We run indoor flight laboratories for universities: netted rooms with infrared tracking cameras, where students fly their own control software. We own the craft and pay for every repair. We need a fleet of small research quadcopters.

1. Volume and cost: 200 craft a year, with an aim of 1,200 euros each, battery included.
2. Size: at most 440 mm wide, 440 mm long and 165 mm high, to fit our storage drawers.
3. Mass: 1,000 g with battery, without payload.
4. Payload: 300 g, fixed with M3 screws. With it on board, full lift must be at least twice the total weight.
5. Battery: our existing packs, three-cell lithium polymer, 11.1 V, 3,300 mAh, 136 x 44 x 21 mm, 250 g, XT60 plug. Changed without tools.
6. Endurance: 11 minutes of hover on one charge, without payload.
7. Collisions: a flat wall or taut net met from any side must not reach the rotors. The outer edge takes a 100 N knock without damage.
8. Handling: a hand may lean on the standing craft with 100 N where it is carried.
9. Tracking: five reflective balls, 12.7 mm, M3 thread, seen from above. Each craft in a room needs its own pattern.
10. Computer: our software runs on a flight computer module with heat sink, 88 x 63 mm, four M3 holes at 78 x 54 mm, 5 V, 10 W. Its inertial sensor must be shielded from rotor vibration. Students plug in their own sensors from above. Rooms reach 30 °C.
11. Vision: a forward depth camera, 102 x 10 x 4 mm, and a downward camera, 16 mm square.
12. Stopping: a person can cut the supply to the rotors by hand on the standing craft without unplugging the battery.
13. Repair: our technicians change a broken propeller or motor within 45 minutes, with hand tools and no soldering on the craft.

## Design

### What the craft has to lift and survive

The parts add up to about 1,150 g: plates 362, posts and fasteners 173, boards and controllers 96, computer and fan 67, cameras and brackets 50, battery with its fittings 260, motors and propellers 144. That is 11.3 N, or 2.8 N a rotor, and 3.5 N a rotor with the payload.

Three loads size the structure: full thrust, the 100 N knock and the 100 N lean. The knock gives a 1.15 kg craft 87 m/s², so the 250 g pack pushes on its stops with 22 N.

### Propeller size against the drawer

I keep 66 mm between the left and right blade circles. The 63 mm computer stands at the blades' height, and its corners clear the circles by about 14 mm. Each outer ring adds 15 mm beyond the tips. With 152 mm propellers the width is 66 + 2 x 152 + 2 x 15 = 400 mm. Propellers of 178 mm would make it 452 mm, over the limit. Propellers of 127 mm would need about a fifth more hover power, since that power goes inversely with diameter. So it is 152 mm, with the rotor axes at x = ±109 and y = ±89. The lift and hover time missed below call for a size in between.

### An open cage instead of ducts

Closed ducts would guard the blades best. In 1.5 mm nylon, 160 mm across and 45 mm high, one duct has π x 16 x 4.5 x 0.15 = 34 cm³, so four weigh about 137 g. Twenty-two bought aluminium posts at 2.7 g weigh 59 g. I take two flat ring guards held 45 mm apart by posts. The posts' inner faces clear the blade tips by 5.5 mm. A flat wall touches the rings 15 mm outside the tips.

### Plates that can be replaced cheaply

Crashes break guards, and the buyer pays for them. Carbon laminate has about six times the strength and stiffness of phenolic laminate, but the sheet costs several times as much. Aluminium of the same thickness would double the mass. The cost aim settled it for this model: both guards are 2 mm phenolic laminate, milled from sheet without tooling. The excess mass now forces carbon all the same.

A wall meets a ring between two posts, 74 mm apart. Taken as a simple beam, 100 x 74 / 4 = 1,850 N·mm on a band 15 mm wide and 2 mm thick gives 25 MPa, against about 100 MPa for the laminate.

The lower guard's spokes carry the motors, but 2 mm alone is soft. A 3 mm phenolic cross lies under it, with arms 12 mm wide. Their bending stiffness goes with 12 x 3³ against 18 x 2³ for the spoke, so the pair is over three times as stiff as the spoke. Even if the cross takes all the thrust, 7.8 N x 74 mm on 18 mm³ gives 32 MPa where the arm leaves its root.

### The path of a leaning hand

The handle stands on four posts. A push goes through the upper guard, down two posts at x = ±36 that clamp the expansion board's ears, and through the lower guard and cross to four posts, the battery plate and its feet.

On the handle's 96 mm span, 100 N gives 2,400 N·mm. The section at the middle holes is 31.6 mm wide and 1.52 mm thick, so the stress is 197 MPa. Phenolic would need 3.4 mm for the same margin and would be heavier. I use aluminium 7075-T6, with a yield of about 500 MPa. The stop switch's knob needs a slot 5 mm wide at one end, between two posts 44 mm apart. There 100 N gives 1,100 N·mm, and a strip 20 mm wide less the slot has 5.8 mm³, so the stress is 190 MPa.

The battery plate is the same alloy, 1.21 mm thick. A lean on one end of the handle puts 50 N on each of two feet, 22 mm outside their posts: 1,100 N·mm. The 17 mm leg less its screw hole has 3.4 mm³, which gives about 327 MPa, or 1.5 times. Beside its window the plate is only about 9 mm wide. If the posts took none of the moment, 825 N·mm would reach that strip and give about 390 MPa, the tightest metal section, at 1.3 times.

The cross isn't shown to hold. A lean on the handle's end can put 117 N on one post at x = ±36, midway between lower posts 112 mm apart: 3,280 N·mm. The cross is 20 mm wide there, less a screw hole, so alone it would see 130 MPa, over the laminate's 100. What the lower guard and the outer posts take off it has to be worked out before release, or the cross made stronger there.

### Battery underneath, loaded from the tail

Between the guards the 44 mm pack couldn't slide in flat, since the posts at the tail leave 43 mm, so the upper deck would come off for each change. Under the body it slides in from behind, over a rear stop only 5 mm high, and two hook-and-loop straps hold it. A 1 mm rubber pad keeps it off the metal. Both stops move 8 mm in slots, which shifts the craft's centre of mass by 8 x 250 / 1,150 = 1.7 mm for trimming.

The battery plate also carries the feet, so there are no separate legs.

### Direct drive at each rotor

The four rotor joints are bought outrunner motors, 2,100 rpm per volt, with no reducer. That constant means 4.55 mN·m per ampere.

| | Thrust | Torque |
|---|---|---|
| Hover | 2.8 N | 0.035 N·m |
| Hover with payload | 3.5 N | 0.044 N·m |
| Motor rating | | 0.05 N·m |
| Full throttle, charged pack | 7.8 N | 0.097 N·m |

Full throttle draws 21.4 A, under the motor's 25 A and the controller's 30 A. The motor's own bearings take the thrust. Four motors and the electronics draw 87 A in a burst; the pack gives 35 x 3.3 = 115 A. The XT60 pair is good for 60 A lasting and each drive's plugs for 15 A, so the computer has to hold the averages below that.

### A quiet, cooled computer

Four gel mounts of 1.5 N/mm under 58 g ring at 51 Hz. Hover is 11,000 rpm, or 183 Hz, so about a twelfth of the vibration passes. A 30 mm fan blows along the heat sink's fins through a printed nozzle. I estimate a rise of 35 K at 10 W, so 65 °C in a 30 °C room; the buyer has to tell us the module's limit.

### Brackets without moulds

A mould at 4,000 euros would add 20 euros to each of 200 pieces in the first year. The camera hood, camera cap, antenna arches, fan holder, plug holder and battery stops are printed in PA12, with pressed-in M3 inserts. The camera shelf is milled from the guards' laminate, the pads are die-cut, and the three circuit boards are etched FR4. Motors, controllers, posts, cameras, fan, plugs and screws are catalogue parts.

### Leads and the stop switch

Battery leads run under the lower guard to a plug held at the tail, then up through a floor window to the power board. Each speed controller sits on its spoke, with plugs to the board and to its motor. Only the stop switch's lead goes above the upper guard.

An expansion board under the upper guard brings the computer's signals to the students' sockets, which are reached through windows. A slide switch holds three transistors on in the drives' supply; opening it cuts all four drives. It sits on a small board under the handle's left end, and its knob comes up through a slot and stands 2.5 mm above the handle. Its lead reaches the expansion board through the deck's middle slot, with a latched plug, since losing it cuts the drives too.

### Building it and taking it apart

The cross goes under the lower guard, then motors, power board and plug holder. Controllers are plugged in while loose and tied last, because their leads are short. Cameras, fan, computer and expansion board follow, then posts, battery plate, propellers, upper deck and handle. The stop switch is already screwed under the handle, and its lead is plugged in last.

Lifting the deck takes out 32 screws, four of them in the handle, and the stop switch's plug. A propeller doesn't need that: each opening in the upper guard is drawn out to 156 mm from front to rear, so a 152 mm propeller turned that way lifts out with the deck on.

### Check against the brief

1. Cost: not costed; parts and work have to be priced against the 1,200 euros before release. Printed brackets and catalogue parts serve it; the carbon laminate needed for the mass will raise it.
2. Size: met, 400 x 360 x 148 mm over the top marker, against 440 x 440 x 165 mm.
3. Mass: missed, about 1,150 g. Both guards and the arm cross, about 320 g, must go to thinner carbon laminate, a tenth denser: half the thickness saves 320 x (1 - 0.5 x 1.1) = 144 g. Wider rings and legs add to the rest, so some guard posts must go too; whether that reaches 1,000 g, and at what price, has to be worked out.
4. Payload and lift: fixing met, with six M3 holes in the handle, one used by a marker. Lift on a charged pack is 31.2 / 14.2 = 2.2 times the loaded weight. As the pack drains from 12.6 to 11.1 V it falls to about 2.2 x (11.1 / 12.6)² = 1.7 times, so missed. A larger propeller with a winding to match must raise it; (440 - 66 - 30) / 2 = 172 mm is the most that fits with the 66 mm gap, before any tolerance, and the pair has to be tested on a thrust stand.
5. Battery: met; the 44 mm pack passes between posts 50 mm apart, and straps and plug open by hand.
6. Endurance: missed. 36.6 Wh at about 200 W is 11 minutes to an empty pack, and about 9 with a fifth kept back. At 1,000 g, hover takes about 200 x (1,000 / 1,150)^1.5 = 162 W, which gives 10.8 minutes with that reserve; the larger propeller must bring the rest, which the thrust stand has to show.
7. Collisions: a flat wall or taut net stays off the rotors, met. The ring holds 100 N by the sum above; the posts and their screws are to be tested. The cage is open above, below and between posts, so fingers and loose netting can reach the blades. Labels on the upper guard's two side bars therefore tell people to stay outside the room's net in flight, and to keep their hands off until the drives are cut; the netting must hang taut. A hard crash will crack phenolic.
8. Lean: to be tested, in the handle's middle and on its end. On the end two feet take 50 N each. Feet rated for 4 kg, or 39 N, would miss that, so these are hard polyurethane rated for 100 N, twice the load. The metal plates hold by the sums above; I estimate the upper guard at half its strength with the load on the handle's end. The cross has to be settled before the test. The switch's knob stands 0.8 mm above the screw heads beside it, so whether a leaning palm moves or breaks it is to be tested too.
9. Tracking: met; the upper guard has 28 marker holes and the handle six for varying the pattern.
10. Computer: fit, on four M3 mounts at 78 x 54 mm, and access to the sockets met; the 5 V supply gives 3 A against 2.74 A with cameras, fan and sockets, whose peaks have to be measured; vibration, temperature and Wi-Fi to be tested, since a larger propeller turns slower and shakes more through the mounts, and carbon guards shield the antennas.
11. Vision: both cameras fitted, met, the depth camera's 101.6 mm in a 102 mm pocket and the other's 16 mm in 16.4 mm; how much of the rings and the battery plate shows at the edges of their pictures is to be tested.
12. Stopping: met. A knob on the deck would make the hand reach between the rotors, which suits only a craft at rest. On the handle's left end a hand from above can stop turning rotors: the knob is 55 mm above the blades and 28 mm outside their circles. The payload has to leave that end free.
13. Repair: no soldering, met; 45 minutes to be tested, for a motor with the 32 screws too if its plug can't be worked through the opening.

The feet stand only 100 mm apart. Pressing down on an outer ring with 11.3 x 50 / 150 = 3.8 N tips the craft. Wider legs must cure it, at a mass the plates have to free; they bend more under a lean, so reach and thickness have to be worked out.

The model that follows doesn't have the carbon plates, the fewer posts, the larger propeller or the wider legs yet, and its release waits for them all.

design.py (build123d, millimetres) builds the pieces and their assembly, and ends with product, the parts list, where each made piece names the folder of its shop programs. Its other words: bodies: what moves as one, the first standing still; joins: how the copies of a body hold; joints: a tree, each at 0 in the pose drawn; holds_by: the pair that keeps a setting, or hand, or load; flexible: thin and springy; cables: drawn only; order: each copy with the way it comes from, and how far; show: about six seconds of the product at work; in_place: wound, tied or threaded where it sits; carries: the load of its use; yearly: how many are made in a year; spec: the ratings, loads, sizes and flows of such a product; drives: what moves each axis; tools: tool points with their payload; balances: it walks, flies, swims or balances. Part 1 of 2:

FILE: design.py
"""The nose is +y."""

import functools
import math

from build123d import *


# ---- Rotor pattern and guards
ROTOR_X, ROTOR_Y = 109, 89
QUADRANTS = [(-1, 1), (1, 1), (1, -1), (-1, -1)]
ROTOR_NAMES = ["front left", "front right", "rear right", "rear left"]
SPINS = [-1, 1, -1, 1]  # 1 is anticlockwise from above
BLADE_ANGLES = [91, 70, 151, 104]
RING_R, RING_BORE_R = 91, 76
BAR_W = 18  # between a front and a rear opening
BAY_CORNERS = [(96, 24), (112, 40)]  # x and radius of the two curves that end the bar's edge
WAIST_ANGLE, WAIST_R = 40, 10  # the vee between a front and a rear ring
NOSE_Y, TAIL_Y = 133, -110
NECK_W = 64
NOTCH_W, NOTCH_Y = 32, 117
PLATE_T = 2
CORNER_R = 2
SCREW_HOLE = 3.2
POST_CIRCLE_R, POST_FIRST, POST_STEP, POSTS_PER_RING = 84.5, -30, 52, 5
BAR_POST_X = 117
DECK_POSTS = [(-36, 0), (36, 0)]  # these two posts carry the expansion board, and take a push on the handle down to the arm cross
ARM_ANGLE = 48
SPOKE_W, SPOKE_PAD_R = 18, 15
SPOKE_FLARE_R, SPOKE_ROOT_R = 12, 6
CORNER_SCREW_SPREAD = 6  # degrees to each side of the spoke

# ---- Openings in the decks
VENT_L, VENT_W, VENT_X = 16, 9, 11.5
TAIL_VENT_YS, NOSE_VENT_YS = [-90, -75, -60], [71, 86, 101]
SIDE_SLOT_L, SIDE_SLOT_W, SIDE_SLOT_X, SIDE_SLOT_Y = 20, 5, 66, 7
HEADER_SLOT_L, HEADER_SLOT_W = 59, 9
FRONT_WINDOW = [(0, 26, 54, 13), (0, 31, 30, 18)]  # x, y, width, length
REAR_WINDOW = [(0, -35, 16, 18), (0, -44, 30, 8)]
DECK_MARKER_HOLES = [(-21, -104), (0, -104), (21, -104), (-27, -72), (27, -72), (-27, 72), (27, 72), (0, 111)]
FLOOR_WINDOWS = [(-68, 24, 22), (-34, 42, 28), (0, 42, 21), (34, 42, 28), (68, 24, 22), (120, 22, 14)]  # y, width, length; the supply leads pass the first

# ---- Arm cross
ARM_T, ARM_W, ARM_TIP_W, ARM_PAD_R = 3, 12, 9, 13
CROSS_W, CROSS_L, CROSS_WINDOW_W, CROSS_WINDOW_L, CROSS_R = 68, 124, 44, 100, 3
CROSS_EAR_R, ARM_ROOT_R = 6, 12
ROOT_HOLE_D, ROOT_HOLE_X, ROOT_HOLE_Y = 14, 35, 21  # lightens the cross and the floor at each arm's root

# ---- Posts and handle
POST_D, POST_L, SHORT_POST_L = 6, 45, 35
POST_FLATS, POST_FLAT_L, POST_FLAT_Z = 5, 5, 3  # a spanner holds the post against the driver
M3, M3_PITCH, M3_CORE = 3, 0.5, 2.5
POST_THREAD_L, EDGE_BREAK = 9, 0.3
HANDLE_W, HANDLE_EAR_R = 38, 6
HANDLE_T = 1.52
HANDLE_POST_X, HANDLE_POST_Y = 48, 22
HANDLE_MARKER_X, HANDLE_MARKER_Y = 36, 13  # six M3 holes, for the payload and for markers

# ---- Battery cage
FOOT_D, FOOT_SOLE_D, FOOT_H, FOOT_ROUND, FOOT_X, FOOT_Y = 16, 12.4, 8, 2.4, 50, 53  # the track is as wide as the handle
CAGE_POST_X, CAGE_POST_Y = 28, 56
TRAY_T = 1.21  # stock aluminium sheet
TRAY_W, TRAY_LEG_W, TRAY_TONGUE_W, TRAY_TONGUE_L, TRAY_LEG_ROOT_R = 56, 17, 20, 162, 5
TRAY_WINDOW_W, TRAY_WINDOW_L = 35, 106
BATTERY_W, BATTERY_L, BATTERY_H, BATTERY_R = 44, 136, 21, 3
BATTERY_LEAD_X = 4.5
PAD_W, PAD_L, PAD_T = 42, 122, 1  # keeps the pack off the metal
STRAP_W, STRAP_T, STRAP_Y, STRAP_SLOT_W, STRAP_SLOT_L = 16, 1, 28, 4, 22
STOP_W, STOP_L, STOP_FOOT_H, STOP_H, STOP_WALL, STOP_SCREW_X = 20, 9, 6.5, 15, 2.5, 5.5
REAR_STOP_H = 5  # only a low foot: the pack goes in over it and under the plug holder
STOP_TRAVEL, STOP_SLOT_W = 8, 3.4  # both stops are set where the craft balances

# ---- Heights
TRAY_Z = FOOT_H
CROSS_Z = TRAY_Z + TRAY_T + SHORT_POST_L
LOWER_Z = CROSS_Z + ARM_T
FLOOR_Z = LOWER_Z + PLATE_T  # top of the lower guard: motors, posts and boards stand here
UPPER_Z = FLOOR_Z + POST_L
DECK_Z = UPPER_Z + PLATE_T
HANDLE_Z = DECK_Z + SHORT_POST_L
BATTERY_Z = TRAY_Z + TRAY_T + PAD_T

# ---- Motor 2206, 12 teeth and 14 poles, a bought unit whose bearings are undrawn; z from its foot, the leads leave toward +x
MOTOR_HOLE_SPANS = (16, 19)  # the 16 x 19 M3 cross of 22 mm motors
CLIP_HOLE = 8
BASE_D, BASE_T = 26, 3.5
BASE_VENT_D, BASE_VENT_R, LEAD_NOTCH_W, LEAD_NOTCH_R = 5, 9, 5, 9
SHOULDER_D, TUBE_D, TUBE_TOP, TUBE_BORE = 10.4, 9, 14, 3.1
STATOR_D, STATOR_Z, STACK, TEETH = 22, 7, 6, 12
YOKE_R, TOOTH_W, SHOE_R, SHOE_W, COIL_END = 5.8, 1.6, 10.2, 4.4, 1.6
LEAD_Z, LEAD_END, LEAD_PITCH = 2, 16, 1.6
BELL_D, FLUX_BORE, FLUX_Z, FLUX_TOP = 28, 26, 5.5, 15.5
POLES, MAGNET_W, MAGNET_H, MAGNET_Z, AIR_GAP = 14, 4.2, 7, 6.5, 0.25
HUB_Z, HUB_D = 14.1, 8
RIM_TOP, CROWN_Z, SEAT_D, SEAT_Z = 17, 18.8, 11, 20
BELL_VENTS, BELL_VENT_D, BELL_VENT_R = 6, 5, 8.6
STUD_D, STUD_PITCH, STUD_TOP, STUD_THREAD_L = 5, 0.8, 36, 10  # M5 propeller stud
SHAFT_D, SHAFT_END, CLIP_D, CLIP_T, END_FLOAT = 3, -2.4, 6, 1.1, 0.1

# ---- Propeller 6 x 4.5, bought balanced in both hands
PROP_HUB_D, PROP_HUB_H, PROP_BORE = 12, 8, 5.05
BLADE_Z = 2.9  # height of the blade's axis on the hub
CAMBER, TRAILING_EDGE = 0.05, 0.25  # a share of the chord; mm
BLADE = [  # radius, chord, angle, thickness
    (3.5, 7.6, 14, 3.2), (9, 8.8, 26, 2.8), (15, 11.5, 35, 2.2), (22, 15, 35, 1.9), (30, 16.5, 31, 1.7), (39, 16, 25, 1.5),
    (48, 14.8, 21, 1.3), (57, 13, 18, 1.1), (64, 11.3, 16, 1), (69.5, 9.5, 15, 0.8), (73.5, 7.2, 14, 0.7), (76, 4, 13.5, 0.5)]

# ---- Keyed plugs: width, height, length of the nose, poles, their pitch and diameter
XT60, XT30, MR30 = (15.6, 8, 7.5, 2, 7.2, 3.5), (10.2, 5.2, 6, 2, 5, 2), (12, 5.2, 6, 3, 3.5, 2)
PLUG_MALE_L, PLUG_FEMALE_L, PLUG_Y = 16, 8, -113
GRIP_AT, GRIP_L, GRIP_DEPTH = 11.5, 5, 0.8  # the groove in the XT60's broad faces, from its mouth
HOLDER_WALL, HOLDER_REAR_Y, HOLDER_SCREW_X, HOLDER_SCREW_Y, HOLDER_LEAD_SLOT = 1.5, -109.5, 12, -103, 12
SMALL_MALE_L, SOCKET_L, MOTOR_SOCKET_L = 11, 4, 7  # XT30 and MR30
SOCKET_PIN_BACK, SOCKET_PIN_HOLE, SOCKET_TAB_BACK, SOCKET_TAB_PITCH, SOCKET_TAB_HOLE = 8, 1.9, 3, 11, 1  # XT30PW on a board, from its mouth

# ---- Electronics
BOARD_T = 1.6
POWER_W, POWER_L, POWER_HOLES, POWER_SPACER_L = 62, 68, 30.5, 4  # M3 square of small power boards
POWER_Z = FLOOR_Z + POWER_SPACER_L
BATTERY_PAD_X, BATTERY_PAD_Y, BATTERY_WIRE_HOLE = 6, -29.5, 3.75
ESC_SUPPLY_Y, ESC_SIGNAL_Y = 22.5, 7  # sockets in the power board's side edges
SUPPLY_PLUG_X, LINK_PLUG_X = -9, 8
LINK_RISER = (25, 62)  # the link climbs beside the camera ribbons
ESC_L, ESC_W, ESC_H, ESC_AT = 27, 13, 5.5, 60  # ESC_AT: from the motor's axis
TIE_W, TIE_T = 2.5, 1
LEAD_D = 4  # 12 AWG
COMPUTER_W, COMPUTER_L, COMPUTER_HOLE_X, COMPUTER_HOLE_Y, RADIO_Y = 63, 88, 27, 39, 14
SINK_W, SINK_L, SINK_H, SINK_FINS = 40, 58, 10, 11
SPACER_D, SPACER_L, DAMPER_D, DAMPER_L, DAMPER_STUD, DAMPER_THREAD_L = 6, 10, 7, 8, 4.5, 4
DAMPER_END_L = 2  # a spanner holds these ends, so that no torque goes through the gel
COMPUTER_Z = FLOOR_Z + SPACER_L + DAMPER_L
EXPANSION_W, EXPANSION_FRONT, EXPANSION_REAR, EXPANSION_T, EXPANSION_EAR_R = 60, 46, -42, 2, 5
BUS_X, BUS_Y, BUS_SOCKET_L = -35, -20, 30  # the 50-way ribbon leaves both boards to the left, out of the fan's air
EXPANSION_HOLES = [(-22, 39), (22, 39), (-22, -36), (22, -36)]
EXPANSION_Z = FLOOR_Z + SHORT_POST_L
PILLAR_L, PILLAR_FLATS, PILLAR_STUD, PILLAR_THREAD_L = POST_L - SHORT_POST_L - EXPANSION_T, 5.5, 6, 5  # from that board up to the deck
FAN_S, FAN_T, FAN_PITCH, FAN_BORE, FAN_HUB, FAN_BLADES, FAN_STRUT = 30, 10, 24, 27.6, 16, 7, 1.8  # 30 mm fan
FAN_Y, FAN_Z, FAN_PLUG_X = -55, 27.5, 13  # its outlet face; its axis above the lower guard; its socket
NOZZLE_L, NOZZLE_W, NOZZLE_H, NOZZLE_WALL = 10, 30, 13, 1  # aims the air into the heat sink's channels
FAN_FOOT_X, FAN_FOOT_DY, FAN_LEG_H, FAN_GATE_W, FAN_GATE_H = 18, 2, 17, 26, 12
FAN_SCREW_D, FAN_SCREW_L, FAN_PILOT, FAN_BOSS_D, FAN_BOSS_L = 2.9, 16, 2.3, 6, 7
SWITCH_L, SWITCH_W, SWITCH_H, SWITCH_TRAVEL, SWITCH_PIN_PITCH, SWITCH_PIN_HOLE = 12.7, 6.9, 8, 4, 4.7, 1.6
KNOB_L, KNOB_W, KNOB_H = 4, 3, 4
SWITCH_X, SWITCH_SCREW_Y, SWITCH_BOARD_W, SWITCH_BOARD_L = -HANDLE_POST_X, 12.5, 10, 33  # under the handle's left end, clear of the payload
SWITCH_PLUG_X = -26  # its socket on the expansion board, under the end of the header slot

# ---- Cameras, antennas, markers
HOOD_L, HOOD_W, HOOD_H, HOOD_Y, PRINT_WALL = 110, 14, 12.5, 128, 1.5
HOOD_SCREW_X, HOOD_SCREW_DY = 16, -3
DEPTH_L, DEPTH_T, DEPTH_H, PRINT_PLAY = 101.6, 3.8, 9.6, 0.2
LENS_XS, LENS_D, LENS_WINDOW_D = [-35, -22, 12, 35], 5.5, 6.5  # infrared, colour, projector, infrared
RIBBON_W, RIBBON_SLOT_H, HOOD_VENT_L, HOOD_VENT_H = 12, 8, 10, 5
DEPTH_RIBBON_X, DEPTH_SOCKET_X, FLOW_RIBBON_X, SUPPLY_SOCKET_X = 5, 15, -4, -16
INSERT_D, INSERT_L, INSERT_HOLE_L, BOSS_D = 4, 4, 5.5, 8
FLOW_Y, FLOW_BOARD, FLOW_BLOCK, FLOW_BLOCK_H, FLOW_LENS_D, FLOW_LENS_L, FLOW_HOLE = 104, 16, 12, 4, 8, 3, 9
FLOW_H, FLOW_SCREW_X = 6.4, 13
FOAM_L, FOAM_W, FOAM_T, FOAM_ROOM = 10, 3.5, 2, 1.4  # pads that hold the cameras down, squeezed 30 %
DEPTH_FOAM_X, FLOW_FOAM_Y = 40, 4
HOOD_VENT_XS = [-43, -28, 28, 43]
ARCH_Y, ARCH_SCREW_X, ARCH_W, ARCH_H, ARCH_T = 76, 17.5, 39, 29, 2
ARCH_OPENING_W, ARCH_OPENING_H = 28, 15
ANTENNA_L, ANTENNA_H, ANTENNA_T, ANTENNA_Z = 35, 9, 0.3, 23
MARKER_D, MARKER_BASE_D, MARKER_BASE_H = 12.7, 8, 3
MARKER_THREAD_L = 8
LABEL_L, LABEL_W, LABEL_T, LABEL_X = 30, 14, 0.2, 95  # on the side bars

# ---- Standard screws and nuts
BUTTON_D, BUTTON_H, BUTTON_KEY = 5.7, 1.65, 2
PROP_WASHER_D, PROP_WASHER_BORE, PROP_WASHER_T = 10, 5.3, 1  # ISO 7089 M5 spreads the nut's load on the hub
LOCK_NUTS = {3: (5.5, 2.4, 4), 5: (8, 4.7, 6.2)}  # across flats, height of the hexagon, height

UP = (Align.CENTER, Align.CENTER, Align.MIN)
DOWN = (Align.CENTER, Align.CENTER, Align.MAX)


def four(x, y):
    return [(sx * x, sy * y) for sx, sy in QUADRANTS]


def on_ring(angle, radius=POST_CIRCLE_R):
    """A point of the front right ring."""
    return ROTOR_X + radius * math.cos(math.radians(angle)), ROTOR_Y + radius * math.sin(math.radians(angle))


ROTORS = four(ROTOR_X, ROTOR_Y)
INBOARD = [math.degrees(math.atan2(-sy * math.sin(math.radians(ARM_ANGLE)), -sx * math.cos(math.radians(ARM_ANGLE)))) for sx, sy in QUADRANTS]
MOTORS = [Location((x, y, FLOOR_Z), turn) for (x, y), turn in zip(ROTORS, INBOARD)]
BELLS = [Location((x, y, FLOOR_Z), turn) for (x, y), turn in zip(ROTORS, BLADE_ANGLES)]
POSTS = [p for k in range(POSTS_PER_RING) for p in four(*on_ring(POST_FIRST + k * POST_STEP))] + [(-BAR_POST_X, 0), (BAR_POST_X, 0)]
RING_MARKER_ANGLES = [POST_FIRST + (k - 0.5) * POST_STEP for k in range(POSTS_PER_RING)]
CORNER_SCREWS = [p for side in (-1, 1) for p in four(*on_ring(ARM_ANGLE + side * CORNER_SCREW_SPREAD))]
BASE_HOLES = [(MOTOR_HOLE_SPANS[k % 2] / 2 * math.cos(math.radians(45 + 90 * k)), MOTOR_HOLE_SPANS[k % 2] / 2 * math.sin(math.radians(45 + 90 * k))) for k in range(4)]
MOTOR_SCREWS = [tuple((motor * Pos(x, y)).position)[:2] for motor in MOTORS for x, y in BASE_HOLES]
HANDLE_POSTS = four(HANDLE_POST_X, HANDLE_POST_Y)
CAGE_POSTS = four(CAGE_POST_X, CAGE_POST_Y)
COMPUTER_SCREWS = four(COMPUTER_HOLE_X, COMPUTER_HOLE_Y)
POWER_SCREWS = four(POWER_HOLES / 2, POWER_HOLES / 2)
HOOD_SCREWS = [(side * HOOD_SCREW_X, HOOD_Y + HOOD_SCREW_DY) for side in (-1, 1)]
FLOW_SCREWS = [(side * FLOW_SCREW_X, FLOW_Y) for side in (-1, 1)]
ARCH_SCREWS = four(ARCH_SCREW_X, ARCH_Y)
HOLDER_SCREWS = [(side * HOLDER_SCREW_X, HOLDER_SCREW_Y) for side in (-1, 1)]
FAN_FEET = [(side * FAN_FOOT_X, FAN_Y + FAN_FOOT_DY) for side in (-1, 1)]
FAN_SCREWS = [(side * FAN_PITCH / 2, -side * FAN_PITCH / 2) for side in (-1, 1)]
STOP_SCREWS = four(STOP_SCREW_X, (BATTERY_L + STOP_L) / 2)
SPARE_HOLES = [p for angle in RING_MARKER_ANGLES for p in four(*on_ring(angle))]
DEPTH_DY = HOOD_W / 2 - PRINT_WALL - PRINT_PLAY - DEPTH_T / 2
MARKERS = [(*four(*on_ring(RING_MARKER_ANGLES[0]))[3], DECK_Z), (*four(*on_ring(RING_MARKER_ANGLES[1]))[2], DECK_Z), (*on_ring(RING_MARKER_ANGLES[3]), DECK_Z),
           (*DECK_MARKER_HOLES[2], DECK_Z), (HANDLE_MARKER_X, -HANDLE_MARKER_Y, HANDLE_Z + HANDLE_T)]
PLUG = Location((0, PLUG_Y, LOWER_Z - XT60[1] / 2), -90)
SOCKETS = [Location((x, y, 0), 90 + 90 * sx) for (x, y), (sx, _) in zip(four(POWER_W / 2, ESC_SUPPLY_Y), QUADRANTS)]  # in the power board's plan, +x inward
SUPPLY_PLUGS = [Pos(0, 0, POWER_Z + BOARD_T + XT30[1] / 2) * socket for socket in SOCKETS]
MOTOR_PLUGS = [motor * Pos(ESC_AT - ESC_L / 2 - MOTOR_SOCKET_L, 0, ESC_H / 2) for motor in MOTORS]
FAN = Pos(0, FAN_Y, FLOOR_Z + FAN_Z) * Rot(90, 0, 0)
SWITCH_SCREWS = [(SWITCH_X, side * SWITCH_SCREW_Y) for side in (-1, 1)]
SWITCH_Z = HANDLE_Z - PILLAR_L  # top of the switch's board
SWITCH = Location((SWITCH_X, 0, SWITCH_Z), 90)


def corners(plan):
    """The vertices at which the outline of a sketch has a kink."""
    ends = [(edge.position_at(end), edge.tangent_at(end)) for edge in plan.edges() for end in (0, 1)]
    ways = lambda vertex: [way for point, way in ends if (point - Vector(vertex)).length < 1e-4]
    return [vertex for vertex in plan.vertices() if (pair := ways(vertex))[0].cross(pair[-1]).length > 0.01]


def mirrored_four(sketch):
    with BuildSketch() as pattern:
        add(sketch)
        mirror(about=Plane.YZ)
        mirror(about=Plane.XZ)
    return pattern.sketch


@functools.cache
def rotor_opening():
    """The front right opening: the ring's bore, drawn out along the side bar."""
    discs = [(Vector(ROTOR_X, ROTOR_Y), RING_BORE_R)] + [(Vector(x, BAR_W / 2 + r), r) for x, r in BAY_CORNERS]
    pairs = list(zip(discs, discs[1:] + discs[:1]))
    normals = [math.degrees(math.atan2((b - a).Y, (b - a).X) - math.acos((r - s) / (b - a).length)) for (a, r), (b, s) in pairs]
    with BuildSketch() as opening:
        with BuildLine():
            for k, ((a, r), (b, s)) in enumerate(pairs):
                way = Vector(1, 0).rotate(Axis.Z, normals[k])
                CenterArc(a, r, normals[k - 1], (normals[k] - normals[k - 1]) % 360)
                Line(a + way * r, b + way * s)
        make_face()
    return opening.sketch


@functools.cache
def guard_outline():
    x, y = on_ring(-WAIST_ANGLE, RING_R)
    waist = x - y * math.tan(math.radians(WAIST_ANGLE))
    with BuildSketch() as outline:
        with Locations(*ROTORS):
            Circle(RING_R)
        Polygon((waist, 0), (x, y), ROTORS[1], ROTORS[0], (-x, y), (-waist, 0), (-x, -y), ROTORS[3], ROTORS[2], (x, -y), align=None)
        with Locations((0, (NOSE_Y + TAIL_Y) / 2)):
            Rectangle(NECK_W, NOSE_Y - TAIL_Y)
        fillet([v for v in corners(outline) if abs(v.Y) < 1], WAIST_R)
        fillet(corners(outline), 2 * CORNER_R)
    return outline.sketch


def stepped_window(boxes):
    with BuildSketch() as window:
        for x, y, width, length in boxes:
            with Locations((x, y)):
                Rectangle(width, length)
        fillet(window.vertices(), CORNER_R)
    return window.sketch


def make_upper_guard():
    with BuildPart() as guard:
        with BuildSketch() as plan:
            add(guard_outline())
            with Locations((0, NOTCH_Y)):
                Rectangle(NOTCH_W, RING_R, align=(Align.CENTER, Align.MIN), mode=Mode.SUBTRACT)
            fillet(corners(plan), CORNER_R)
            add(mirrored_four(rotor_opening()), mode=Mode.SUBTRACT)
            with Locations(*[(side * VENT_X, y) for side in (-1, 1) for y in TAIL_VENT_YS + NOSE_VENT_YS]):
                RectangleRounded(VENT_L, VENT_W, CORNER_R, mode=Mode.SUBTRACT)
            with Locations(*four(SIDE_SLOT_X, SIDE_SLOT_Y)):
                SlotOverall(SIDE_SLOT_L, SIDE_SLOT_W, mode=Mode.SUBTRACT)
            RectangleRounded(HEADER_SLOT_L, HEADER_SLOT_W, CORNER_R, mode=Mode.SUBTRACT)
            add(stepped_window(FRONT_WINDOW), mode=Mode.SUBTRACT)
            add(stepped_window(REAR_WINDOW), mode=Mode.SUBTRACT)
        extrude(amount=PLATE_T)
        with Locations(*POSTS, *DECK_POSTS, *HANDLE_POSTS, *EXPANSION_HOLES, *DECK_MARKER_HOLES, *SPARE_HOLES):
            Hole(SCREW_HOLE / 2)
    return guard.part


def spoked_opening():
    """The front right opening of the lower guard: two halves beside the spoke and its motor pad."""
    with BuildSketch() as halves:
        add(rotor_opening())
        with Locations((ROTOR_X, ROTOR_Y)):
            Rectangle(2 * RING_R, SPOKE_W, rotation=ARM_ANGLE, mode=Mode.SUBTRACT)
            Circle(SPOKE_PAD_R, mode=Mode.SUBTRACT)
        fillet([v for v in corners(halves) if v.Y > ROTOR_Y + 2 * SPOKE_PAD_R], SPOKE_FLARE_R)
        fillet(corners(halves), SPOKE_ROOT_R)
    return halves.sketch


def make_lower_guard():
    with BuildPart() as guard:
        with BuildSketch():
            add(guard_outline())
            add(mirrored_four(spoked_opening()), mode=Mode.SUBTRACT)
            with Locations(*four(SIDE_SLOT_X, SIDE_SLOT_Y)):
                SlotOverall(SIDE_SLOT_L, SIDE_SLOT_W, mode=Mode.SUBTRACT)
            with Locations(*four(VENT_X, TAIL_VENT_YS[0])):
                RectangleRounded(VENT_L, VENT_W, CORNER_R, mode=Mode.SUBTRACT)
            for y, width, length in FLOOR_WINDOWS:
                with Locations((0, y)):
                    RectangleRounded(width, length, 2 * CORNER_R, mode=Mode.SUBTRACT)
            with Locations(*four(ROOT_HOLE_X, ROOT_HOLE_Y)):
                Circle(ROOT_HOLE_D / 2, mode=Mode.SUBTRACT)
        extrude(amount=PLATE_T)
        with Locations(*POSTS, *CORNER_SCREWS, *MOTOR_SCREWS, *CAGE_POSTS, *DECK_POSTS, *COMPUTER_SCREWS, *POWER_SCREWS, *HOOD_SCREWS, *FLOW_SCREWS, *ARCH_SCREWS,
                       *HOLDER_SCREWS, *FAN_FEET, *SPARE_HOLES):
            Hole(SCREW_HOLE / 2)
        with Locations(*ROTORS):
            Hole(CLIP_HOLE / 2)
        with Locations((0, FLOW_Y)):
            Hole(FLOW_HOLE / 2)
    return guard.part


def make_arm_cross():
    root = ROTOR_Y / math.sin(math.radians(ARM_ANGLE))
    tip = POST_CIRCLE_R * math.cos(math.radians(CORNER_SCREW_SPREAD))
    spread = 2 * POST_CIRCLE_R * math.sin(math.radians(CORNER_SCREW_SPREAD))
    with BuildPart() as cross:
        with BuildSketch() as plan:
            Rectangle(CROSS_W, CROSS_L)
            with Locations(*[Location(at, turn) for at, turn in zip(ROTORS, INBOARD)]):
                Rectangle(root, ARM_W, align=(Align.MIN, Align.CENTER))
                Rectangle(tip, ARM_TIP_W, align=(Align.MAX, Align.CENTER))
                Circle(ARM_PAD_R)
                with Locations((-tip, 0)):
                    SlotCenterToCenter(spread, ARM_TIP_W, rotation=90)
            with Locations(*DECK_POSTS):
                Circle(CROSS_EAR_R)
            fillet([v for v in corners(plan) if abs(abs(v.X) - CROSS_W / 2) < 0.01 and abs(v.Y) < CROSS_L / 4], ARM_ROOT_R)
            RectangleRounded(CROSS_WINDOW_W, CROSS_WINDOW_L, ARM_ROOT_R, mode=Mode.SUBTRACT)
            fillet(corners(plan), CROSS_R)
            with Locations(*four(ROOT_HOLE_X, ROOT_HOLE_Y)):
                Circle(ROOT_HOLE_D / 2, mode=Mode.SUBTRACT)
        extrude(amount=ARM_T)
        with Locations(*CORNER_SCREWS, *MOTOR_SCREWS, *CAGE_POSTS, *DECK_POSTS, *COMPUTER_SCREWS, *FAN_FEET):
            Hole(SCREW_HOLE / 2)
        with Locations(*ROTORS):
            Hole(CLIP_HOLE / 2)
    return cross.part


def make_handle():
    with BuildPart() as handle:
        with BuildSketch() as plan:
            Rectangle(2 * HANDLE_POST_X, HANDLE_W)
            with GridLocations(2 * HANDLE_POST_X, 0, 2, 1):
                SlotCenterToCenter(2 * HANDLE_POST_Y, 2 * HANDLE_EAR_R, rotation=90)
            fillet(corners(plan), CORNER_R)
            with Locations((SWITCH_X, 0)):
                RectangleRounded(KNOB_W + 2, KNOB_L + SWITCH_TRAVEL + 2, CORNER_R, mode=Mode.SUBTRACT)
        extrude(amount=HANDLE_T)
        with Locations(*HANDLE_POSTS, *four(HANDLE_MARKER_X, HANDLE_MARKER_Y), (0, HANDLE_MARKER_Y), (0, -HANDLE_MARKER_Y), *SWITCH_SCREWS):
            Hole(SCREW_HOLE / 2)
    return handle.part


def make_battery_plate():
    with BuildPart() as tray:
        with BuildSketch() as plan:
            Rectangle(TRAY_W, 2 * FOOT_Y)
            with GridLocations(0, 2 * FOOT_Y, 1, 2):
                SlotCenterToCenter(2 * FOOT_X, TRAY_LEG_W)
            Rectangle(TRAY_TONGUE_W, TRAY_TONGUE_L)
            fillet([v for v in corners(plan) if abs(v.Y) < BATTERY_L / 2], TRAY_LEG_ROOT_R)
            fillet(corners(plan), 2 * CORNER_R)
            with Locations(*STOP_SCREWS):
                SlotCenterToCenter(STOP_TRAVEL, STOP_SLOT_W, rotation=90, mode=Mode.SUBTRACT)
            RectangleRounded(TRAY_WINDOW_W, TRAY_WINDOW_L, 2 * CORNER_R, mode=Mode.SUBTRACT)
            with Locations(*four((BATTERY_W + STRAP_SLOT_W) / 2, STRAP_Y)):
                SlotOverall(STRAP_SLOT_L, STRAP_SLOT_W, rotation=90, mode=Mode.SUBTRACT)
        extrude(amount=TRAY_T)
        with Locations(*CAGE_POSTS):
            Hole(SCREW_HOLE / 2)
    return tray.part


def make_camera_shelf():
    with BuildPart() as shelf:
        with BuildSketch():
            RectangleRounded(HOOD_L, HOOD_W, CORNER_R)
        extrude(amount=PLATE_T)
        with Locations((-HOOD_SCREW_X, HOOD_SCREW_DY), (HOOD_SCREW_X, HOOD_SCREW_DY)):
            Hole(SCREW_HOLE / 2)
    return shelf.part


def make_battery_pad():
    with BuildPart() as pad:
        with BuildSketch() as plan:
            RectangleRounded(PAD_W, PAD_L, 2 * CORNER_R)
            Rectangle(TRAY_TONGUE_W, BATTERY_L - STOP_TRAVEL)  # up to where the stops slide
            fillet(corners(plan), 1)
            RectangleRounded(TRAY_WINDOW_W, TRAY_WINDOW_L, 2 * CORNER_R, mode=Mode.SUBTRACT)
        extrude(amount=PAD_T)
    return pad.part


def make_camera_pad():
    with BuildPart() as pad:
        with BuildSketch():
            RectangleRounded(FOAM_L, FOAM_W, 1)
        extrude(amount=FOAM_T)
    return pad.part


def make_camera_hood():
    """Open underneath, where the shelf shuts it."""
    inside = HOOD_H - PRINT_WALL
    with BuildPart() as hood:
        with BuildSketch():
            RectangleRounded(HOOD_L, HOOD_W, CORNER_R)
        extrude(amount=HOOD_H)
        fillet(hood.edges().group_by(Axis.Z)[-1], 1)
        with Locations((0, DEPTH_DY)):
            Box(DEPTH_L + 2 * PRINT_PLAY, DEPTH_T + 2 * PRINT_PLAY, DEPTH_H + FOAM_ROOM, align=UP, mode=Mode.SUBTRACT)
        back, wall = PRINT_WALL - HOOD_W / 2, DEPTH_DY - DEPTH_T / 2 - PRINT_PLAY - PRINT_WALL
        with BuildSketch():
            with Locations((0, (back + wall) / 2)):
                Rectangle(HOOD_L - 2 * PRINT_WALL, wall - back)
            with Locations((-HOOD_SCREW_X, HOOD_SCREW_DY), (HOOD_SCREW_X, HOOD_SCREW_DY)):
                Rectangle(BOSS_D, HOOD_W, mode=Mode.SUBTRACT)
        extrude(amount=inside, mode=Mode.SUBTRACT)
        with Locations((DEPTH_RIBBON_X, DEPTH_DY)):
            Box(RIBBON_W, HOOD_W, RIBBON_SLOT_H, align=(Align.CENTER, Align.MAX, Align.MIN), mode=Mode.SUBTRACT)
        with Locations(*[(x, DEPTH_DY) for x in HOOD_VENT_XS]):  # the camera's heat leaves at the back
            Box(HOOD_VENT_L, HOOD_W, HOOD_VENT_H, align=(Align.CENTER, Align.MAX, Align.MIN), mode=Mode.SUBTRACT)
        with Locations((-HOOD_SCREW_X, HOOD_SCREW_DY), (HOOD_SCREW_X, HOOD_SCREW_DY)):
            Cylinder(INSERT_D / 2, INSERT_HOLE_L, align=UP, mode=Mode.SUBTRACT)
        with BuildSketch(Plane.XZ.offset(-DEPTH_DY)):
            with Locations(*[(x, DEPTH_H / 2) for x in LENS_XS]):
                Circle(LENS_WINDOW_D / 2)
        extrude(amount=-HOOD_W, mode=Mode.SUBTRACT)
    return hood.part


def make_flow_camera_cap():
    room, inside = FLOW_BOARD + 2 * PRINT_PLAY, FLOW_H + FOAM_ROOM
    with BuildPart() as cap:
        with BuildSketch() as plan:
            Rectangle(room + 2 * PRINT_WALL, room + 2 * PRINT_WALL)
            SlotCenterToCenter(2 * FLOW_SCREW_X, BOSS_D)
            fillet(corners(plan), 1)
        extrude(amount=inside + PRINT_WALL)
        Box(room, room, inside, align=UP, mode=Mode.SUBTRACT)
        Box(RIBBON_W, room, FLOW_H, align=(Align.CENTER, Align.MAX, Align.MIN), mode=Mode.SUBTRACT)
        with Locations((-FLOW_SCREW_X, 0), (FLOW_SCREW_X, 0)):
            Cylinder(INSERT_D / 2, INSERT_HOLE_L, align=UP, mode=Mode.SUBTRACT)
    return cap.part


def make_antenna_arch():
    """The leads and ribbons pass under it."""
    with BuildPart() as arch:
        with BuildSketch(Plane.XZ) as face:
            Rectangle(ARCH_W, ARCH_H, align=(Align.CENTER, Align.MIN))
            Rectangle(ARCH_OPENING_W, ARCH_OPENING_H, align=(Align.CENTER, Align.MIN), mode=Mode.SUBTRACT)
            fillet([v for v in face.vertices() if v.Y > 1], CORNER_R)
        extrude(amount=ARCH_T / 2, both=True)
        with Locations((-ARCH_SCREW_X, 0), (ARCH_SCREW_X, 0)):
            Cylinder(BOSS_D / 2, BOSS_D, align=UP)
            with Locations((0, 0, BOSS_D)):
                Cone(BOSS_D / 2, ARCH_T * 0.75, ARCH_OPENING_H - BOSS_D, align=UP)
            Cylinder(INSERT_D / 2, INSERT_HOLE_L, align=UP, mode=Mode.SUBTRACT)
    return arch.part


def battery_stop(height):
    """The pack bears on the face at y = 0."""
    with BuildPart() as stop:
        with BuildSketch():
            RectangleRounded(STOP_W, STOP_L, 1, align=(Align.CENTER, Align.MIN))
        extrude(amount=min(height, STOP_FOOT_H))
        if height > STOP_FOOT_H:
            with BuildSketch():
                RectangleRounded(STOP_W, STOP_WALL, 1, align=(Align.CENTER, Align.MIN))
            extrude(amount=height)
            with BuildSketch(Plane.YZ):
                Polygon((STOP_WALL, STOP_FOOT_H), (STOP_L, STOP_FOOT_H), (STOP_WALL, height), align=None)
            extrude(amount=STOP_WALL / 2, both=True)
        with Locations((-STOP_SCREW_X, STOP_L / 2), (STOP_SCREW_X, STOP_L / 2)):
            Cylinder(INSERT_D / 2, INSERT_HOLE_L, align=UP, mode=Mode.SUBTRACT)
    return stop.part


def make_front_battery_stop():
    return battery_stop(STOP_H)


def make_rear_battery_stop():
    return battery_stop(REAR_STOP_H)


def make_plug_holder():
    """A saddle under the tail, y = 0 at its screws. Its end wall takes the push on the XT60, and its rib, in the plug's grip groove, the pull."""
    width, height = XT60[:2]
    rear, seat = HOLDER_REAR_Y - HOLDER_SCREW_Y, PLUG_Y + PLUG_MALE_L - HOLDER_SCREW_Y
    with BuildPart() as holder:
        with BuildSketch() as plan:
            with Locations((0, rear)):
                Rectangle(width + 2 * (PRINT_PLAY + HOLDER_WALL), seat + PRINT_PLAY + HOLDER_WALL - rear, align=(Align.CENTER, Align.MIN))
            SlotCenterToCenter(2 * HOLDER_SCREW_X, BOSS_D)
            fillet(corners(plan), 1)
        extrude(amount=-height - HOLDER_WALL)
        with Locations((0, seat + PRINT_PLAY)):
            Box(width + 2 * PRINT_PLAY, PLUG_MALE_L, height, align=(Align.CENTER, Align.MAX, Align.MAX), mode=Mode.SUBTRACT)
            Box(HOLDER_LEAD_SLOT, PLUG_MALE_L, height - HOLDER_WALL, align=DOWN, mode=Mode.SUBTRACT)
        with Locations((0, PLUG_Y + GRIP_AT - HOLDER_SCREW_Y, -height)):
            Box(width + 2 * PRINT_PLAY, GRIP_L - 2 * PRINT_PLAY, GRIP_DEPTH, align=UP)
        with Locations((-HOLDER_SCREW_X, 0), (HOLDER_SCREW_X, 0)):
            Cylinder(INSERT_D / 2, INSERT_HOLE_L, align=DOWN, mode=Mode.SUBTRACT)
    return holder.part


def make_fan_holder():
    """The fan's flange on two legs, between which the supply leads pass, and its nozzle. The fan lies on the face at y = 0."""
    face = Plane((0, 0, FAN_Z), x_dir=(1, 0, 0), z_dir=(0, -1, 0))
    with BuildPart() as holder:
        with BuildSketch(Plane.XZ) as wall:
            Rectangle(FAN_S, FAN_Z + FAN_S / 2, align=(Align.CENTER, Align.MIN))
            Rectangle(2 * FAN_FOOT_X + ARCH_T, FAN_LEG_H, align=(Align.CENTER, Align.MIN))
            Rectangle(FAN_GATE_W, FAN_GATE_H, align=(Align.CENTER, Align.MIN), mode=Mode.SUBTRACT)
            fillet([v for v in wall.vertices() if v.Y > 1], 1.5)
        extrude(amount=-ARCH_T)
        with Locations((-FAN_FOOT_X, FAN_FOOT_DY), (FAN_FOOT_X, FAN_FOOT_DY)):
            Cylinder(BOSS_D / 2, INSERT_HOLE_L + PRINT_WALL, align=UP)
            with Locations((0, 0, INSERT_HOLE_L + PRINT_WALL)):
                Cone(BOSS_D / 2, ARCH_T * 0.75, FAN_LEG_H / 2, align=UP)
            Cylinder(INSERT_D / 2, INSERT_HOLE_L, align=UP, mode=Mode.SUBTRACT)
        with BuildSketch(face):
            with Locations(*FAN_SCREWS):
                Circle(FAN_BOSS_D / 2 - 0.1)
        extrude(amount=-FAN_BOSS_L)
        for skin, mode in ((NOZZLE_WALL, Mode.ADD), (0, Mode.SUBTRACT)):
            with BuildSketch(face):
                RectangleRounded(FAN_BORE + 2 * skin, FAN_BORE + 2 * skin, FAN_BORE / 2 + skin - 0.5)
            with BuildSketch(face.offset(-NOZZLE_L)):
                RectangleRounded(NOZZLE_W + 2 * skin, NOZZLE_H + 2 * skin, NOZZLE_H / 3 + skin)
            loft(mode=mode)
        with BuildSketch(face):
            with Locations(*FAN_SCREWS):
                Circle(FAN_PILOT / 2)
        extrude(amount=-FAN_BOSS_L, mode=Mode.SUBTRACT)
    return holder.part


def make_power_board():
    with BuildPart() as board:
        with BuildSketch():
            RectangleRounded(POWER_W, POWER_L, 2 * CORNER_R)
        extrude(amount=BOARD_T)
        with Locations(*POWER_SCREWS):
            Hole(SCREW_HOLE / 2)
        with Locations((-BATTERY_PAD_X, BATTERY_PAD_Y), (BATTERY_PAD_X, BATTERY_PAD_Y)):
            Hole(BATTERY_WIRE_HOLE / 2)
        for back, pitch, hole in ((SOCKET_PIN_BACK, XT30[4], SOCKET_PIN_HOLE), (SOCKET_TAB_BACK, SOCKET_TAB_PITCH, SOCKET_TAB_HOLE)):
            with Locations(*four(POWER_W / 2 - back, ESC_SUPPLY_Y)):
                with GridLocations(0, pitch, 1, 2):
                    Hole(hole / 2)
    return board.part


def make_expansion_board():
    """It stands by its two ears on the deck posts, so it is wired with the deck off and stays behind when the deck is lifted."""
    with BuildPart() as board:
        with BuildSketch() as plan:
            with Locations((0, (EXPANSION_FRONT + EXPANSION_REAR) / 2)):
                Rectangle(EXPANSION_W, EXPANSION_FRONT - EXPANSION_REAR)
            Rectangle(-BUS_X, -EXPANSION_REAR, align=(Align.MAX, Align.MAX))
            SlotCenterToCenter(2 * DECK_POSTS[1][0], 2 * EXPANSION_EAR_R)
            fillet(corners(plan), 1)
        extrude(amount=EXPANSION_T)
        with Locations(*EXPANSION_HOLES, *DECK_POSTS):
            Hole(SCREW_HOLE / 2)
    return board.part


def make_switch_board():
    """It hangs under the handle's end, and the switch's knob comes up through the handle."""
    with BuildPart() as board:
        with BuildSketch():
            RectangleRounded(SWITCH_BOARD_W, SWITCH_BOARD_L, 1)
        extrude(amount=EXPANSION_T)
        with Locations((0, -SWITCH_SCREW_Y), (0, SWITCH_SCREW_Y)):
            Hole(SCREW_HOLE / 2)
        with GridLocations(0, SWITCH_PIN_PITCH, 1, 3):
            Hole(SWITCH_PIN_HOLE / 2)
    return board.part


# ---- Bought parts
def ring(outer, bore, height, z=0):
    with BuildPart() as body:
        with Locations((0, 0, z)):
            Cylinder(outer / 2, height, align=UP)
            Hole(bore / 2)
    return body.part


def make_button_screw(length):
    with BuildPart() as screw:
        with BuildSketch(Plane.XZ):
            with BuildLine():
                Polyline((BUTTON_KEY * 0.6, BUTTON_H), (0, BUTTON_H), (0, -length), (M3 / 2 - 0.35, -length), (M3 / 2, 0.35 - length), (M3 / 2, 0), (BUTTON_D / 2, 0), (BUTTON_D / 2, 0.25))
                RadiusArc((BUTTON_D / 2, 0.25), (BUTTON_KEY * 0.6, BUTTON_H), -3.2)
            make_face()
        revolve(axis=Axis.Z)
        with BuildSketch(Plane.XY.offset(BUTTON_H)):
            RegularPolygon(BUTTON_KEY / 2, 6, major_radius=False)
        extrude(amount=-1.1, mode=Mode.SUBTRACT)
    return screw.part


def make_lock_nut(size):
    flats, hexagon, height = LOCK_NUTS[size]
    with BuildPart() as nut:
        with BuildSketch():
            RegularPolygon(flats / 2, 6, major_radius=False)
        extrude(amount=hexagon)
        Cylinder(flats * 0.47, height, align=UP)
        fillet(nut.edges().group_by(Axis.Z)[-1], 0.5)
        Hole(size / 2)
    return nut.part


def make_fan_screw():
    with BuildPart() as screw:
        with BuildSketch(Plane.XZ):
            Polygon((0, -FAN_SCREW_L), (0.3, -FAN_SCREW_L), (FAN_SCREW_D / 2, 2.3 - FAN_SCREW_L), (FAN_SCREW_D / 2, 0), (2.75, 0), (2.75, 1.4), (1.8, 2.4), (0, 2.4), align=None)
        revolve(axis=Axis.Z)
        with Locations((0, 0, 2.4)):
            with PolarLocations(0, 2, 0, 180):
                Box(3, 0.6, 1.3, align=DOWN, mode=Mode.SUBTRACT)
    return screw.part


def make_post(length):
    with BuildPart() as post:
        Cylinder(POST_D / 2, length, align=UP)
        chamfer(post.edges().filter_by(GeomType.CIRCLE), EDGE_BREAK)
        Hole(M3_CORE / 2)
        with Locations(Location((0, 0, length)), Location((0, 0, 0), (180, 0, 0))):
            CounterSinkHole(M3 / 2, M3 / 2 + EDGE_BREAK / 2, POST_THREAD_L, 90)
        with Locations((0, 0, POST_FLAT_Z)):
            with GridLocations(POST_FLATS + POST_D, 0, 2, 1):
                Box(POST_D, POST_D, POST_FLAT_L, align=UP, mode=Mode.SUBTRACT)
    return post.part


def make_pillar():
    with BuildPart() as pillar:
        with BuildSketch():
            RegularPolygon(PILLAR_FLATS / 2, 6, major_radius=False)
        extrude(amount=PILLAR_L)
        Cylinder(M3 / 2, PILLAR_STUD, align=DOWN)
        chamfer(pillar.edges().group_by(Axis.Z)[0], EDGE_BREAK)
        with Locations((0, 0, PILLAR_L)):
            Hole(M3 / 2, PILLAR_THREAD_L)
    return pillar.part


def make_motor_base():
    with BuildPart() as base:
        Cylinder(BASE_D / 2, BASE_T, align=UP)
        chamfer(base.edges().filter_by(GeomType.CIRCLE), EDGE_BREAK)
        Cylinder(SHOULDER_D / 2, STATOR_Z, align=UP)
        Cylinder(TUBE_D / 2, TUBE_TOP, align=UP)
        Hole(TUBE_BORE / 2)
        with BuildSketch():
            with PolarLocations(BASE_VENT_R, 3, 90, 270):
                Circle(BASE_VENT_D / 2)
            with Locations((LEAD_NOTCH_R + BASE_D / 2, 0)):
                SlotCenterToCenter(BASE_D, LEAD_NOTCH_W)
            with Locations(*BASE_HOLES):
                Circle(M3 / 2)
        extrude(amount=BASE_T, mode=Mode.SUBTRACT)
    return base.part


def make_bell_cover():
    lead = 2 * EDGE_BREAK
    with BuildPart() as cover:
        with BuildSketch(Plane.XZ):
            Polygon((0, HUB_Z), (HUB_D / 2, HUB_Z), (HUB_D / 2, FLUX_TOP), (BELL_D / 2, FLUX_TOP), (BELL_D / 2, RIM_TOP - lead), (BELL_D / 2 - lead, RIM_TOP),
                    (SEAT_D / 2, CROWN_Z), (SEAT_D / 2, SEAT_Z), (STUD_D / 2, SEAT_Z), (STUD_D / 2, STUD_TOP - lead), (STUD_D / 2 - lead, STUD_TOP), (0, STUD_TOP), align=None)
        revolve(axis=Axis.Z)
        with PolarLocations(BELL_VENT_R, BELL_VENTS):
            Hole(BELL_VENT_D / 2)
    return cover.part


def make_flux_ring():
    """The steel ring with its magnets."""
    with BuildPart() as ring:
        with Locations((0, 0, FLUX_Z)):
            Cylinder(BELL_D / 2, FLUX_TOP - FLUX_Z, align=UP)
        Hole(FLUX_BORE / 2)
        with BuildSketch(Plane.XY.offset(MAGNET_Z)):
            with PolarLocations((STATOR_D + FLUX_BORE) / 4, POLES):
                Rectangle((FLUX_BORE - STATOR_D) / 2, MAGNET_W)
            Circle(STATOR_D / 2 + AIR_GAP, mode=Mode.SUBTRACT)
        extrude(amount=MAGNET_H)
    return ring.part


def make_motor_shaft():
    """The shaft with its washer and clip."""
    with BuildPart() as shaft:
        with Locations((0, 0, SHAFT_END)):
            Cylinder(SHAFT_D / 2, HUB_Z - SHAFT_END, align=UP)
        with Locations((0, 0, -END_FLOAT)):
            Cylinder(CLIP_D / 2, CLIP_T, align=DOWN)
    return shaft.part


def blade_section(radius, chord, angle, thickness, hand):
    """A cambered four-digit aerofoil with a round nose; hand 1 leads with +y."""
    def point(along, side):
        half = 5 * thickness * (0.2969 * along ** 0.5 - 0.126 * along - 0.3516 * along ** 2 + 0.2843 * along ** 3 - 0.1036 * along ** 4) + along * TRAILING_EDGE / 2
        rise = CAMBER * chord * (4 * along * (1 - along) - 0.5) + side * half
        at = Vector(radius, (0.5 - along) * chord, rise).rotate(Axis.X, angle)
        return at.X, hand * at.Y, BLADE_Z + at.Z

    points = [point((k / 6) ** 2, math.copysign(1, k)) for k in range(-6, 7)]
    return Face(Wire([Edge.make_spline(points, parameters=list(range(len(points)))), Edge.make_line(points[-1], points[0])]))


def make_propeller(hand):
    with BuildPart() as prop:
        blade = loft([blade_section(*row, hand) for row in BLADE])
        add(blade.rotate(Axis.Z, 180))
        Cylinder(PROP_HUB_D / 2, PROP_HUB_H, align=UP)
        Hole(PROP_BORE / 2)
    return prop.part


def stator_plan():
    with BuildSketch() as plan:
        Circle(YOKE_R)
        with PolarLocations(0, TEETH):
            Rectangle(STATOR_D / 2, TOOTH_W, align=(Align.MIN, Align.CENTER))
        with PolarLocations(SHOE_R, TEETH):
            Rectangle(STATOR_D / 2, SHOE_W, align=(Align.MIN, Align.CENTER))
        Circle(STATOR_D / 2, mode=Mode.INTERSECT)
        Circle(TUBE_D / 2, mode=Mode.SUBTRACT)
    return plan.sketch


def make_stator_core():
    with BuildPart() as core:
        with BuildSketch(Plane.XY.offset(STATOR_Z)):
            add(stator_plan())
        extrude(amount=STACK)
    return core.part


def make_stator_winding():
    """Twelve coils, the ring of their links, and the sleeved joint of the three leads."""
    low, height = STATOR_Z - COIL_END, STACK + 2 * COIL_END
    with BuildPart() as coil:
        with BuildSketch(Plane.YZ.offset(YOKE_R + 0.1)):
            with Locations((0, STATOR_Z + STACK / 2)):
                RectangleRounded(TOOTH_W + 1.2, height - 0.8, 1)
        with BuildSketch(Plane.YZ.offset(SHOE_R - 0.1)):
            with Locations((0, STATOR_Z + STACK / 2)):
                RectangleRounded(SHOE_W + 0.4, height, 1.4)
        loft()
        with Locations((YOKE_R, 0, STATOR_Z)):
            Box(STATOR_D, TOOTH_W, STACK, align=UP, mode=Mode.SUBTRACT)
    with BuildPart() as winding:
        with PolarLocations(0, TEETH):
            add(coil.part)
        with BuildSketch(Plane.XY.offset(low - 0.2)):
            Circle(YOKE_R + 2)
            Circle(YOKE_R + 0.6, mode=Mode.SUBTRACT)
        extrude(amount=1)
        with Locations((LEAD_NOTCH_R - 0.6, 0, LEAD_Z)):
            Box(2, 2, STATOR_Z - LEAD_Z - 1, align=UP)
            Box(LEAD_END - LEAD_NOTCH_R + 0.6, 3 * LEAD_PITCH - 0.2, 2, align=(Align.MIN, Align.CENTER, Align.CENTER))
    return winding.part


def make_speed_controller():
    with BuildPart() as esc:
        with BuildSketch(Plane.YZ):
            with Locations((0, ESC_H / 2)):
                RectangleRounded(ESC_W, ESC_H, 1.5)
        extrude(amount=ESC_L / 2, both=True)
        chamfer(esc.edges().group_by(Axis.X)[0] + esc.edges().group_by(Axis.X)[-1], 0.8)
    return esc.part

def make_cable_tie():
    """Drawn shut round the controller, the spoke and the arm; its head lies underneath."""
    half = [(ARM_W / 2, -PLATE_T - ARM_T), (SPOKE_W / 2, -PLATE_T), (SPOKE_W / 2, 0), (ESC_W / 2, ESC_H)]
    with BuildPart() as tie:
        with BuildSketch(Plane.YZ):
            bundle = Polygon(*half, *[(-y, z) for y, z in half[::-1]], align=None)
            offset(amount=TIE_T)
            add(bundle, mode=Mode.SUBTRACT)
        extrude(amount=TIE_W / 2, both=True)
        with Locations((0, 0, half[0][1])):
            Box(4.7, 5, 3.6, align=DOWN)
    return tie.part


def make_computer_board():
    with BuildPart() as board:
        with BuildSketch():
            RectangleRounded(COMPUTER_W, COMPUTER_L, 3)
        extrude(amount=BOARD_T)
        with Locations(*COMPUTER_SCREWS):
            Hole(SCREW_HOLE / 2)
        with Locations((0, 0, BOARD_T)):
            with Locations((0, 10), (0, -14)):  # processor and logic chip
                Box(17, 17, 2, align=UP)
            with Locations((3 - COMPUTER_W / 2, BUS_Y)):  # ribbon socket for the expansion board
                Box(6, BUS_SOCKET_L, 2, align=UP)
            with Locations((SUPPLY_SOCKET_X, COMPUTER_L / 2 - 4)):  # 5 V socket
                Box(7, 8, 5, align=UP)
            with Locations((FLOW_RIBBON_X, COMPUTER_L / 2 - 2.5), (DEPTH_SOCKET_X, COMPUTER_L / 2 - 2.5)):  # camera sockets
                Box(11, 5, 2, align=UP)
            with Locations((COMPUTER_W / 2 - 3.5, 14), (COMPUTER_W / 2 - 3.5, -14)):  # USB and HDMI
                Box(7, 12, 3, align=UP)
            with Locations((6 - COMPUTER_W / 2, RADIO_Y)):  # radio module
                Box(9, 22, 2, align=UP)
    return board.part


def make_computer_heat_sink():
    with BuildPart() as sink:
        Box(SINK_W, SINK_L, 2, align=UP)
        with GridLocations((SINK_W - 1) / (SINK_FINS - 1), 0, SINK_FINS, 1):
            Box(1, SINK_L, SINK_H, align=UP)
    return sink.part


def make_fan_frame():
    """The air leaves toward -z, past the struts."""
    with BuildPart() as frame:
        with BuildSketch():
            RectangleRounded(FAN_S, FAN_S, 2.5)
            Circle(FAN_BORE / 2, mode=Mode.SUBTRACT)
            with GridLocations(FAN_PITCH, FAN_PITCH, 2, 2):
                Circle(SCREW_HOLE / 2, mode=Mode.SUBTRACT)
        extrude(amount=FAN_T)
        with BuildSketch():
            Circle(FAN_HUB / 2)
            with PolarLocations(0, 3):
                Rectangle((FAN_BORE + 1) / 2, FAN_STRUT, align=(Align.MIN, Align.CENTER))
        extrude(amount=FAN_STRUT)
    return frame.part


def make_fan_rotor():
    low, high, tip = FAN_STRUT + 0.2, FAN_T - 0.5, FAN_BORE / 2 - 0.5
    with BuildPart() as blade:
        with Locations(Location((0, 0, (low + high) / 2), (45, 0, 0))):
            Box(FAN_BORE / 2, high - low + 1, 0.7, align=(Align.MIN, Align.CENTER, Align.CENTER))
        Cylinder(tip, FAN_T, align=UP, mode=Mode.INTERSECT)
        Cylinder(FAN_HUB / 2 - 1, FAN_T, align=UP, mode=Mode.SUBTRACT)
    with BuildPart() as rotor:
        with Locations((0, 0, low)):
            Cylinder(FAN_HUB / 2, high - low, align=UP)
        with PolarLocations(0, FAN_BLADES):
            add(blade.part)
    return rotor.part


def make_gel_mount():
    with BuildPart() as mount:
        Cylinder(DAMPER_D / 2 - 0.1, DAMPER_L, align=UP)
        with BuildSketch(Plane.XY, Plane.XY.offset(DAMPER_L - DAMPER_END_L)):
            RegularPolygon(DAMPER_D / 2, 6, major_radius=False)
        extrude(amount=DAMPER_END_L)
        Cylinder(M3 / 2, DAMPER_STUD, align=DOWN)
        with Locations((0, 0, DAMPER_L)):
            Hole(M3 / 2, DAMPER_THREAD_L)
    return mount.part


def make_depth_camera():
    with BuildPart() as camera:
        Box(DEPTH_L, DEPTH_T, DEPTH_H, align=UP)
        with BuildSketch(Plane.XZ.offset(-DEPTH_T / 2)):
            with Locations(*[(x, DEPTH_H / 2) for x in LENS_XS]):
                Circle(LENS_D / 2)
                Circle(LENS_D / 4, mode=Mode.SUBTRACT)
        extrude(amount=0.5, mode=Mode.SUBTRACT)
    return camera.part


def make_flow_camera():
    with BuildPart() as camera:
        Box(FLOW_BLOCK, FLOW_BLOCK, FLOW_BLOCK_H, align=UP)
        Cylinder(FLOW_LENS_D / 2, FLOW_LENS_L, align=DOWN)
        with Locations((0, 0, FLOW_BLOCK_H)):
            Box(FLOW_BOARD, FLOW_BOARD, 1, align=UP)
            Box(RIBBON_W - 2, FLOW_BOARD - 2, FLOW_H - FLOW_BLOCK_H, align=UP)
    return camera.part


def make_antenna():
    with BuildPart() as antenna:
        Box(ANTENNA_L, ANTENNA_T, ANTENNA_H, align=(Align.CENTER, Align.MAX, Align.CENTER))
    return antenna.part


def make_battery():
    with BuildPart() as pack:
        Box(BATTERY_W, BATTERY_L, BATTERY_H, align=UP)
        fillet(pack.edges(), BATTERY_R)
    return pack.part


def make_battery_strap():
    height = TRAY_T + PAD_T + BATTERY_H
    with BuildPart() as strap:
        with BuildSketch(Plane.XZ) as loop:
            Rectangle(BATTERY_W, height, align=(Align.CENTER, Align.MIN))
            fillet(loop.vertices().group_by(Axis.Y)[-1], BATTERY_R)
            bundle = loop.face()
            offset(amount=STRAP_T)
            add(bundle, mode=Mode.SUBTRACT)
        extrude(amount=STRAP_W / 2, both=True)
    return strap.part


def plug_section(kind, inset):
    """Two bevels key it."""
    width, height = kind[:2]
    with BuildSketch(Plane.YZ) as section:
        Rectangle(width - 2 * inset, height - 2 * inset)
        chamfer(section.vertices().group_by(Axis.X)[0], 0.3 * height - 0.6 * inset)
    return section.sketch


def make_male_plug(kind, length):
    """The shroud with its pins, from its mouth toward -x."""
    _, height, nose, poles, pitch, pin = kind
    with BuildPart() as plug:
        extrude(plug_section(kind, 0), amount=length, dir=(-1, 0, 0))
        extrude(plug_section(kind, height / 10), amount=nose, dir=(-1, 0, 0), mode=Mode.SUBTRACT)
        with BuildSketch(Plane.YZ.offset(-1)):
            with GridLocations(pitch, 0, poles, 1):
                Circle(pin / 2)
        extrude(amount=-nose)
    return plug.part


def make_female_plug(kind, length):
    """The body toward +x, the nose toward -x."""
    _, height, nose, poles, pitch, pin = kind
    with BuildPart() as plug:
        extrude(plug_section(kind, 0), amount=length, dir=(1, 0, 0))
        extrude(plug_section(kind, height / 10 + 0.05), amount=nose - 0.3, dir=(-1, 0, 0))
        with BuildSketch(Plane.YZ):
            with GridLocations(pitch, 0, poles, 1):
                Circle(pin / 2)
        extrude(amount=-nose, mode=Mode.SUBTRACT)
    return plug.part


def make_craft_plug():
    width, height = XT60[:2]
    with BuildPart() as plug:
        add(make_male_plug(XT60, PLUG_MALE_L))
        with Locations((-GRIP_AT, 0, height / 2), (-GRIP_AT, 0, -height / 2)):
            Box(GRIP_L, width, 2 * GRIP_DEPTH, mode=Mode.SUBTRACT)
    return plug.part


def make_controller_socket():
    """XT30PW: two bent pins and two tabs go through the board."""
    _, height, _, poles, pitch, _ = XT30
    pin, tab, drop = SOCKET_PIN_HOLE - 0.3, SOCKET_TAB_HOLE - 0.3, height / 2 + BOARD_T + 0.8
    with BuildPart() as socket:
        add(make_female_plug(XT30, SOCKET_L))
        with BuildSketch(Plane.YZ.offset(SOCKET_L)):
            with GridLocations(pitch, 0, poles, 1):
                Rectangle(SOCKET_PIN_HOLE, SOCKET_PIN_HOLE)
        extrude(amount=SOCKET_PIN_BACK - SOCKET_L + SOCKET_PIN_HOLE / 2)
        with Locations((SOCKET_TAB_BACK, 0)):
            Box(SOCKET_TAB_HOLE, SOCKET_TAB_PITCH + SOCKET_TAB_HOLE, 1)
        for back, spacing, d in ((SOCKET_PIN_BACK, pitch, pin), (SOCKET_TAB_BACK, SOCKET_TAB_PITCH, tab)):
            with Locations((back, -spacing / 2), (back, spacing / 2)):
                Cylinder(d / 2, drop, align=DOWN)
    return socket.part
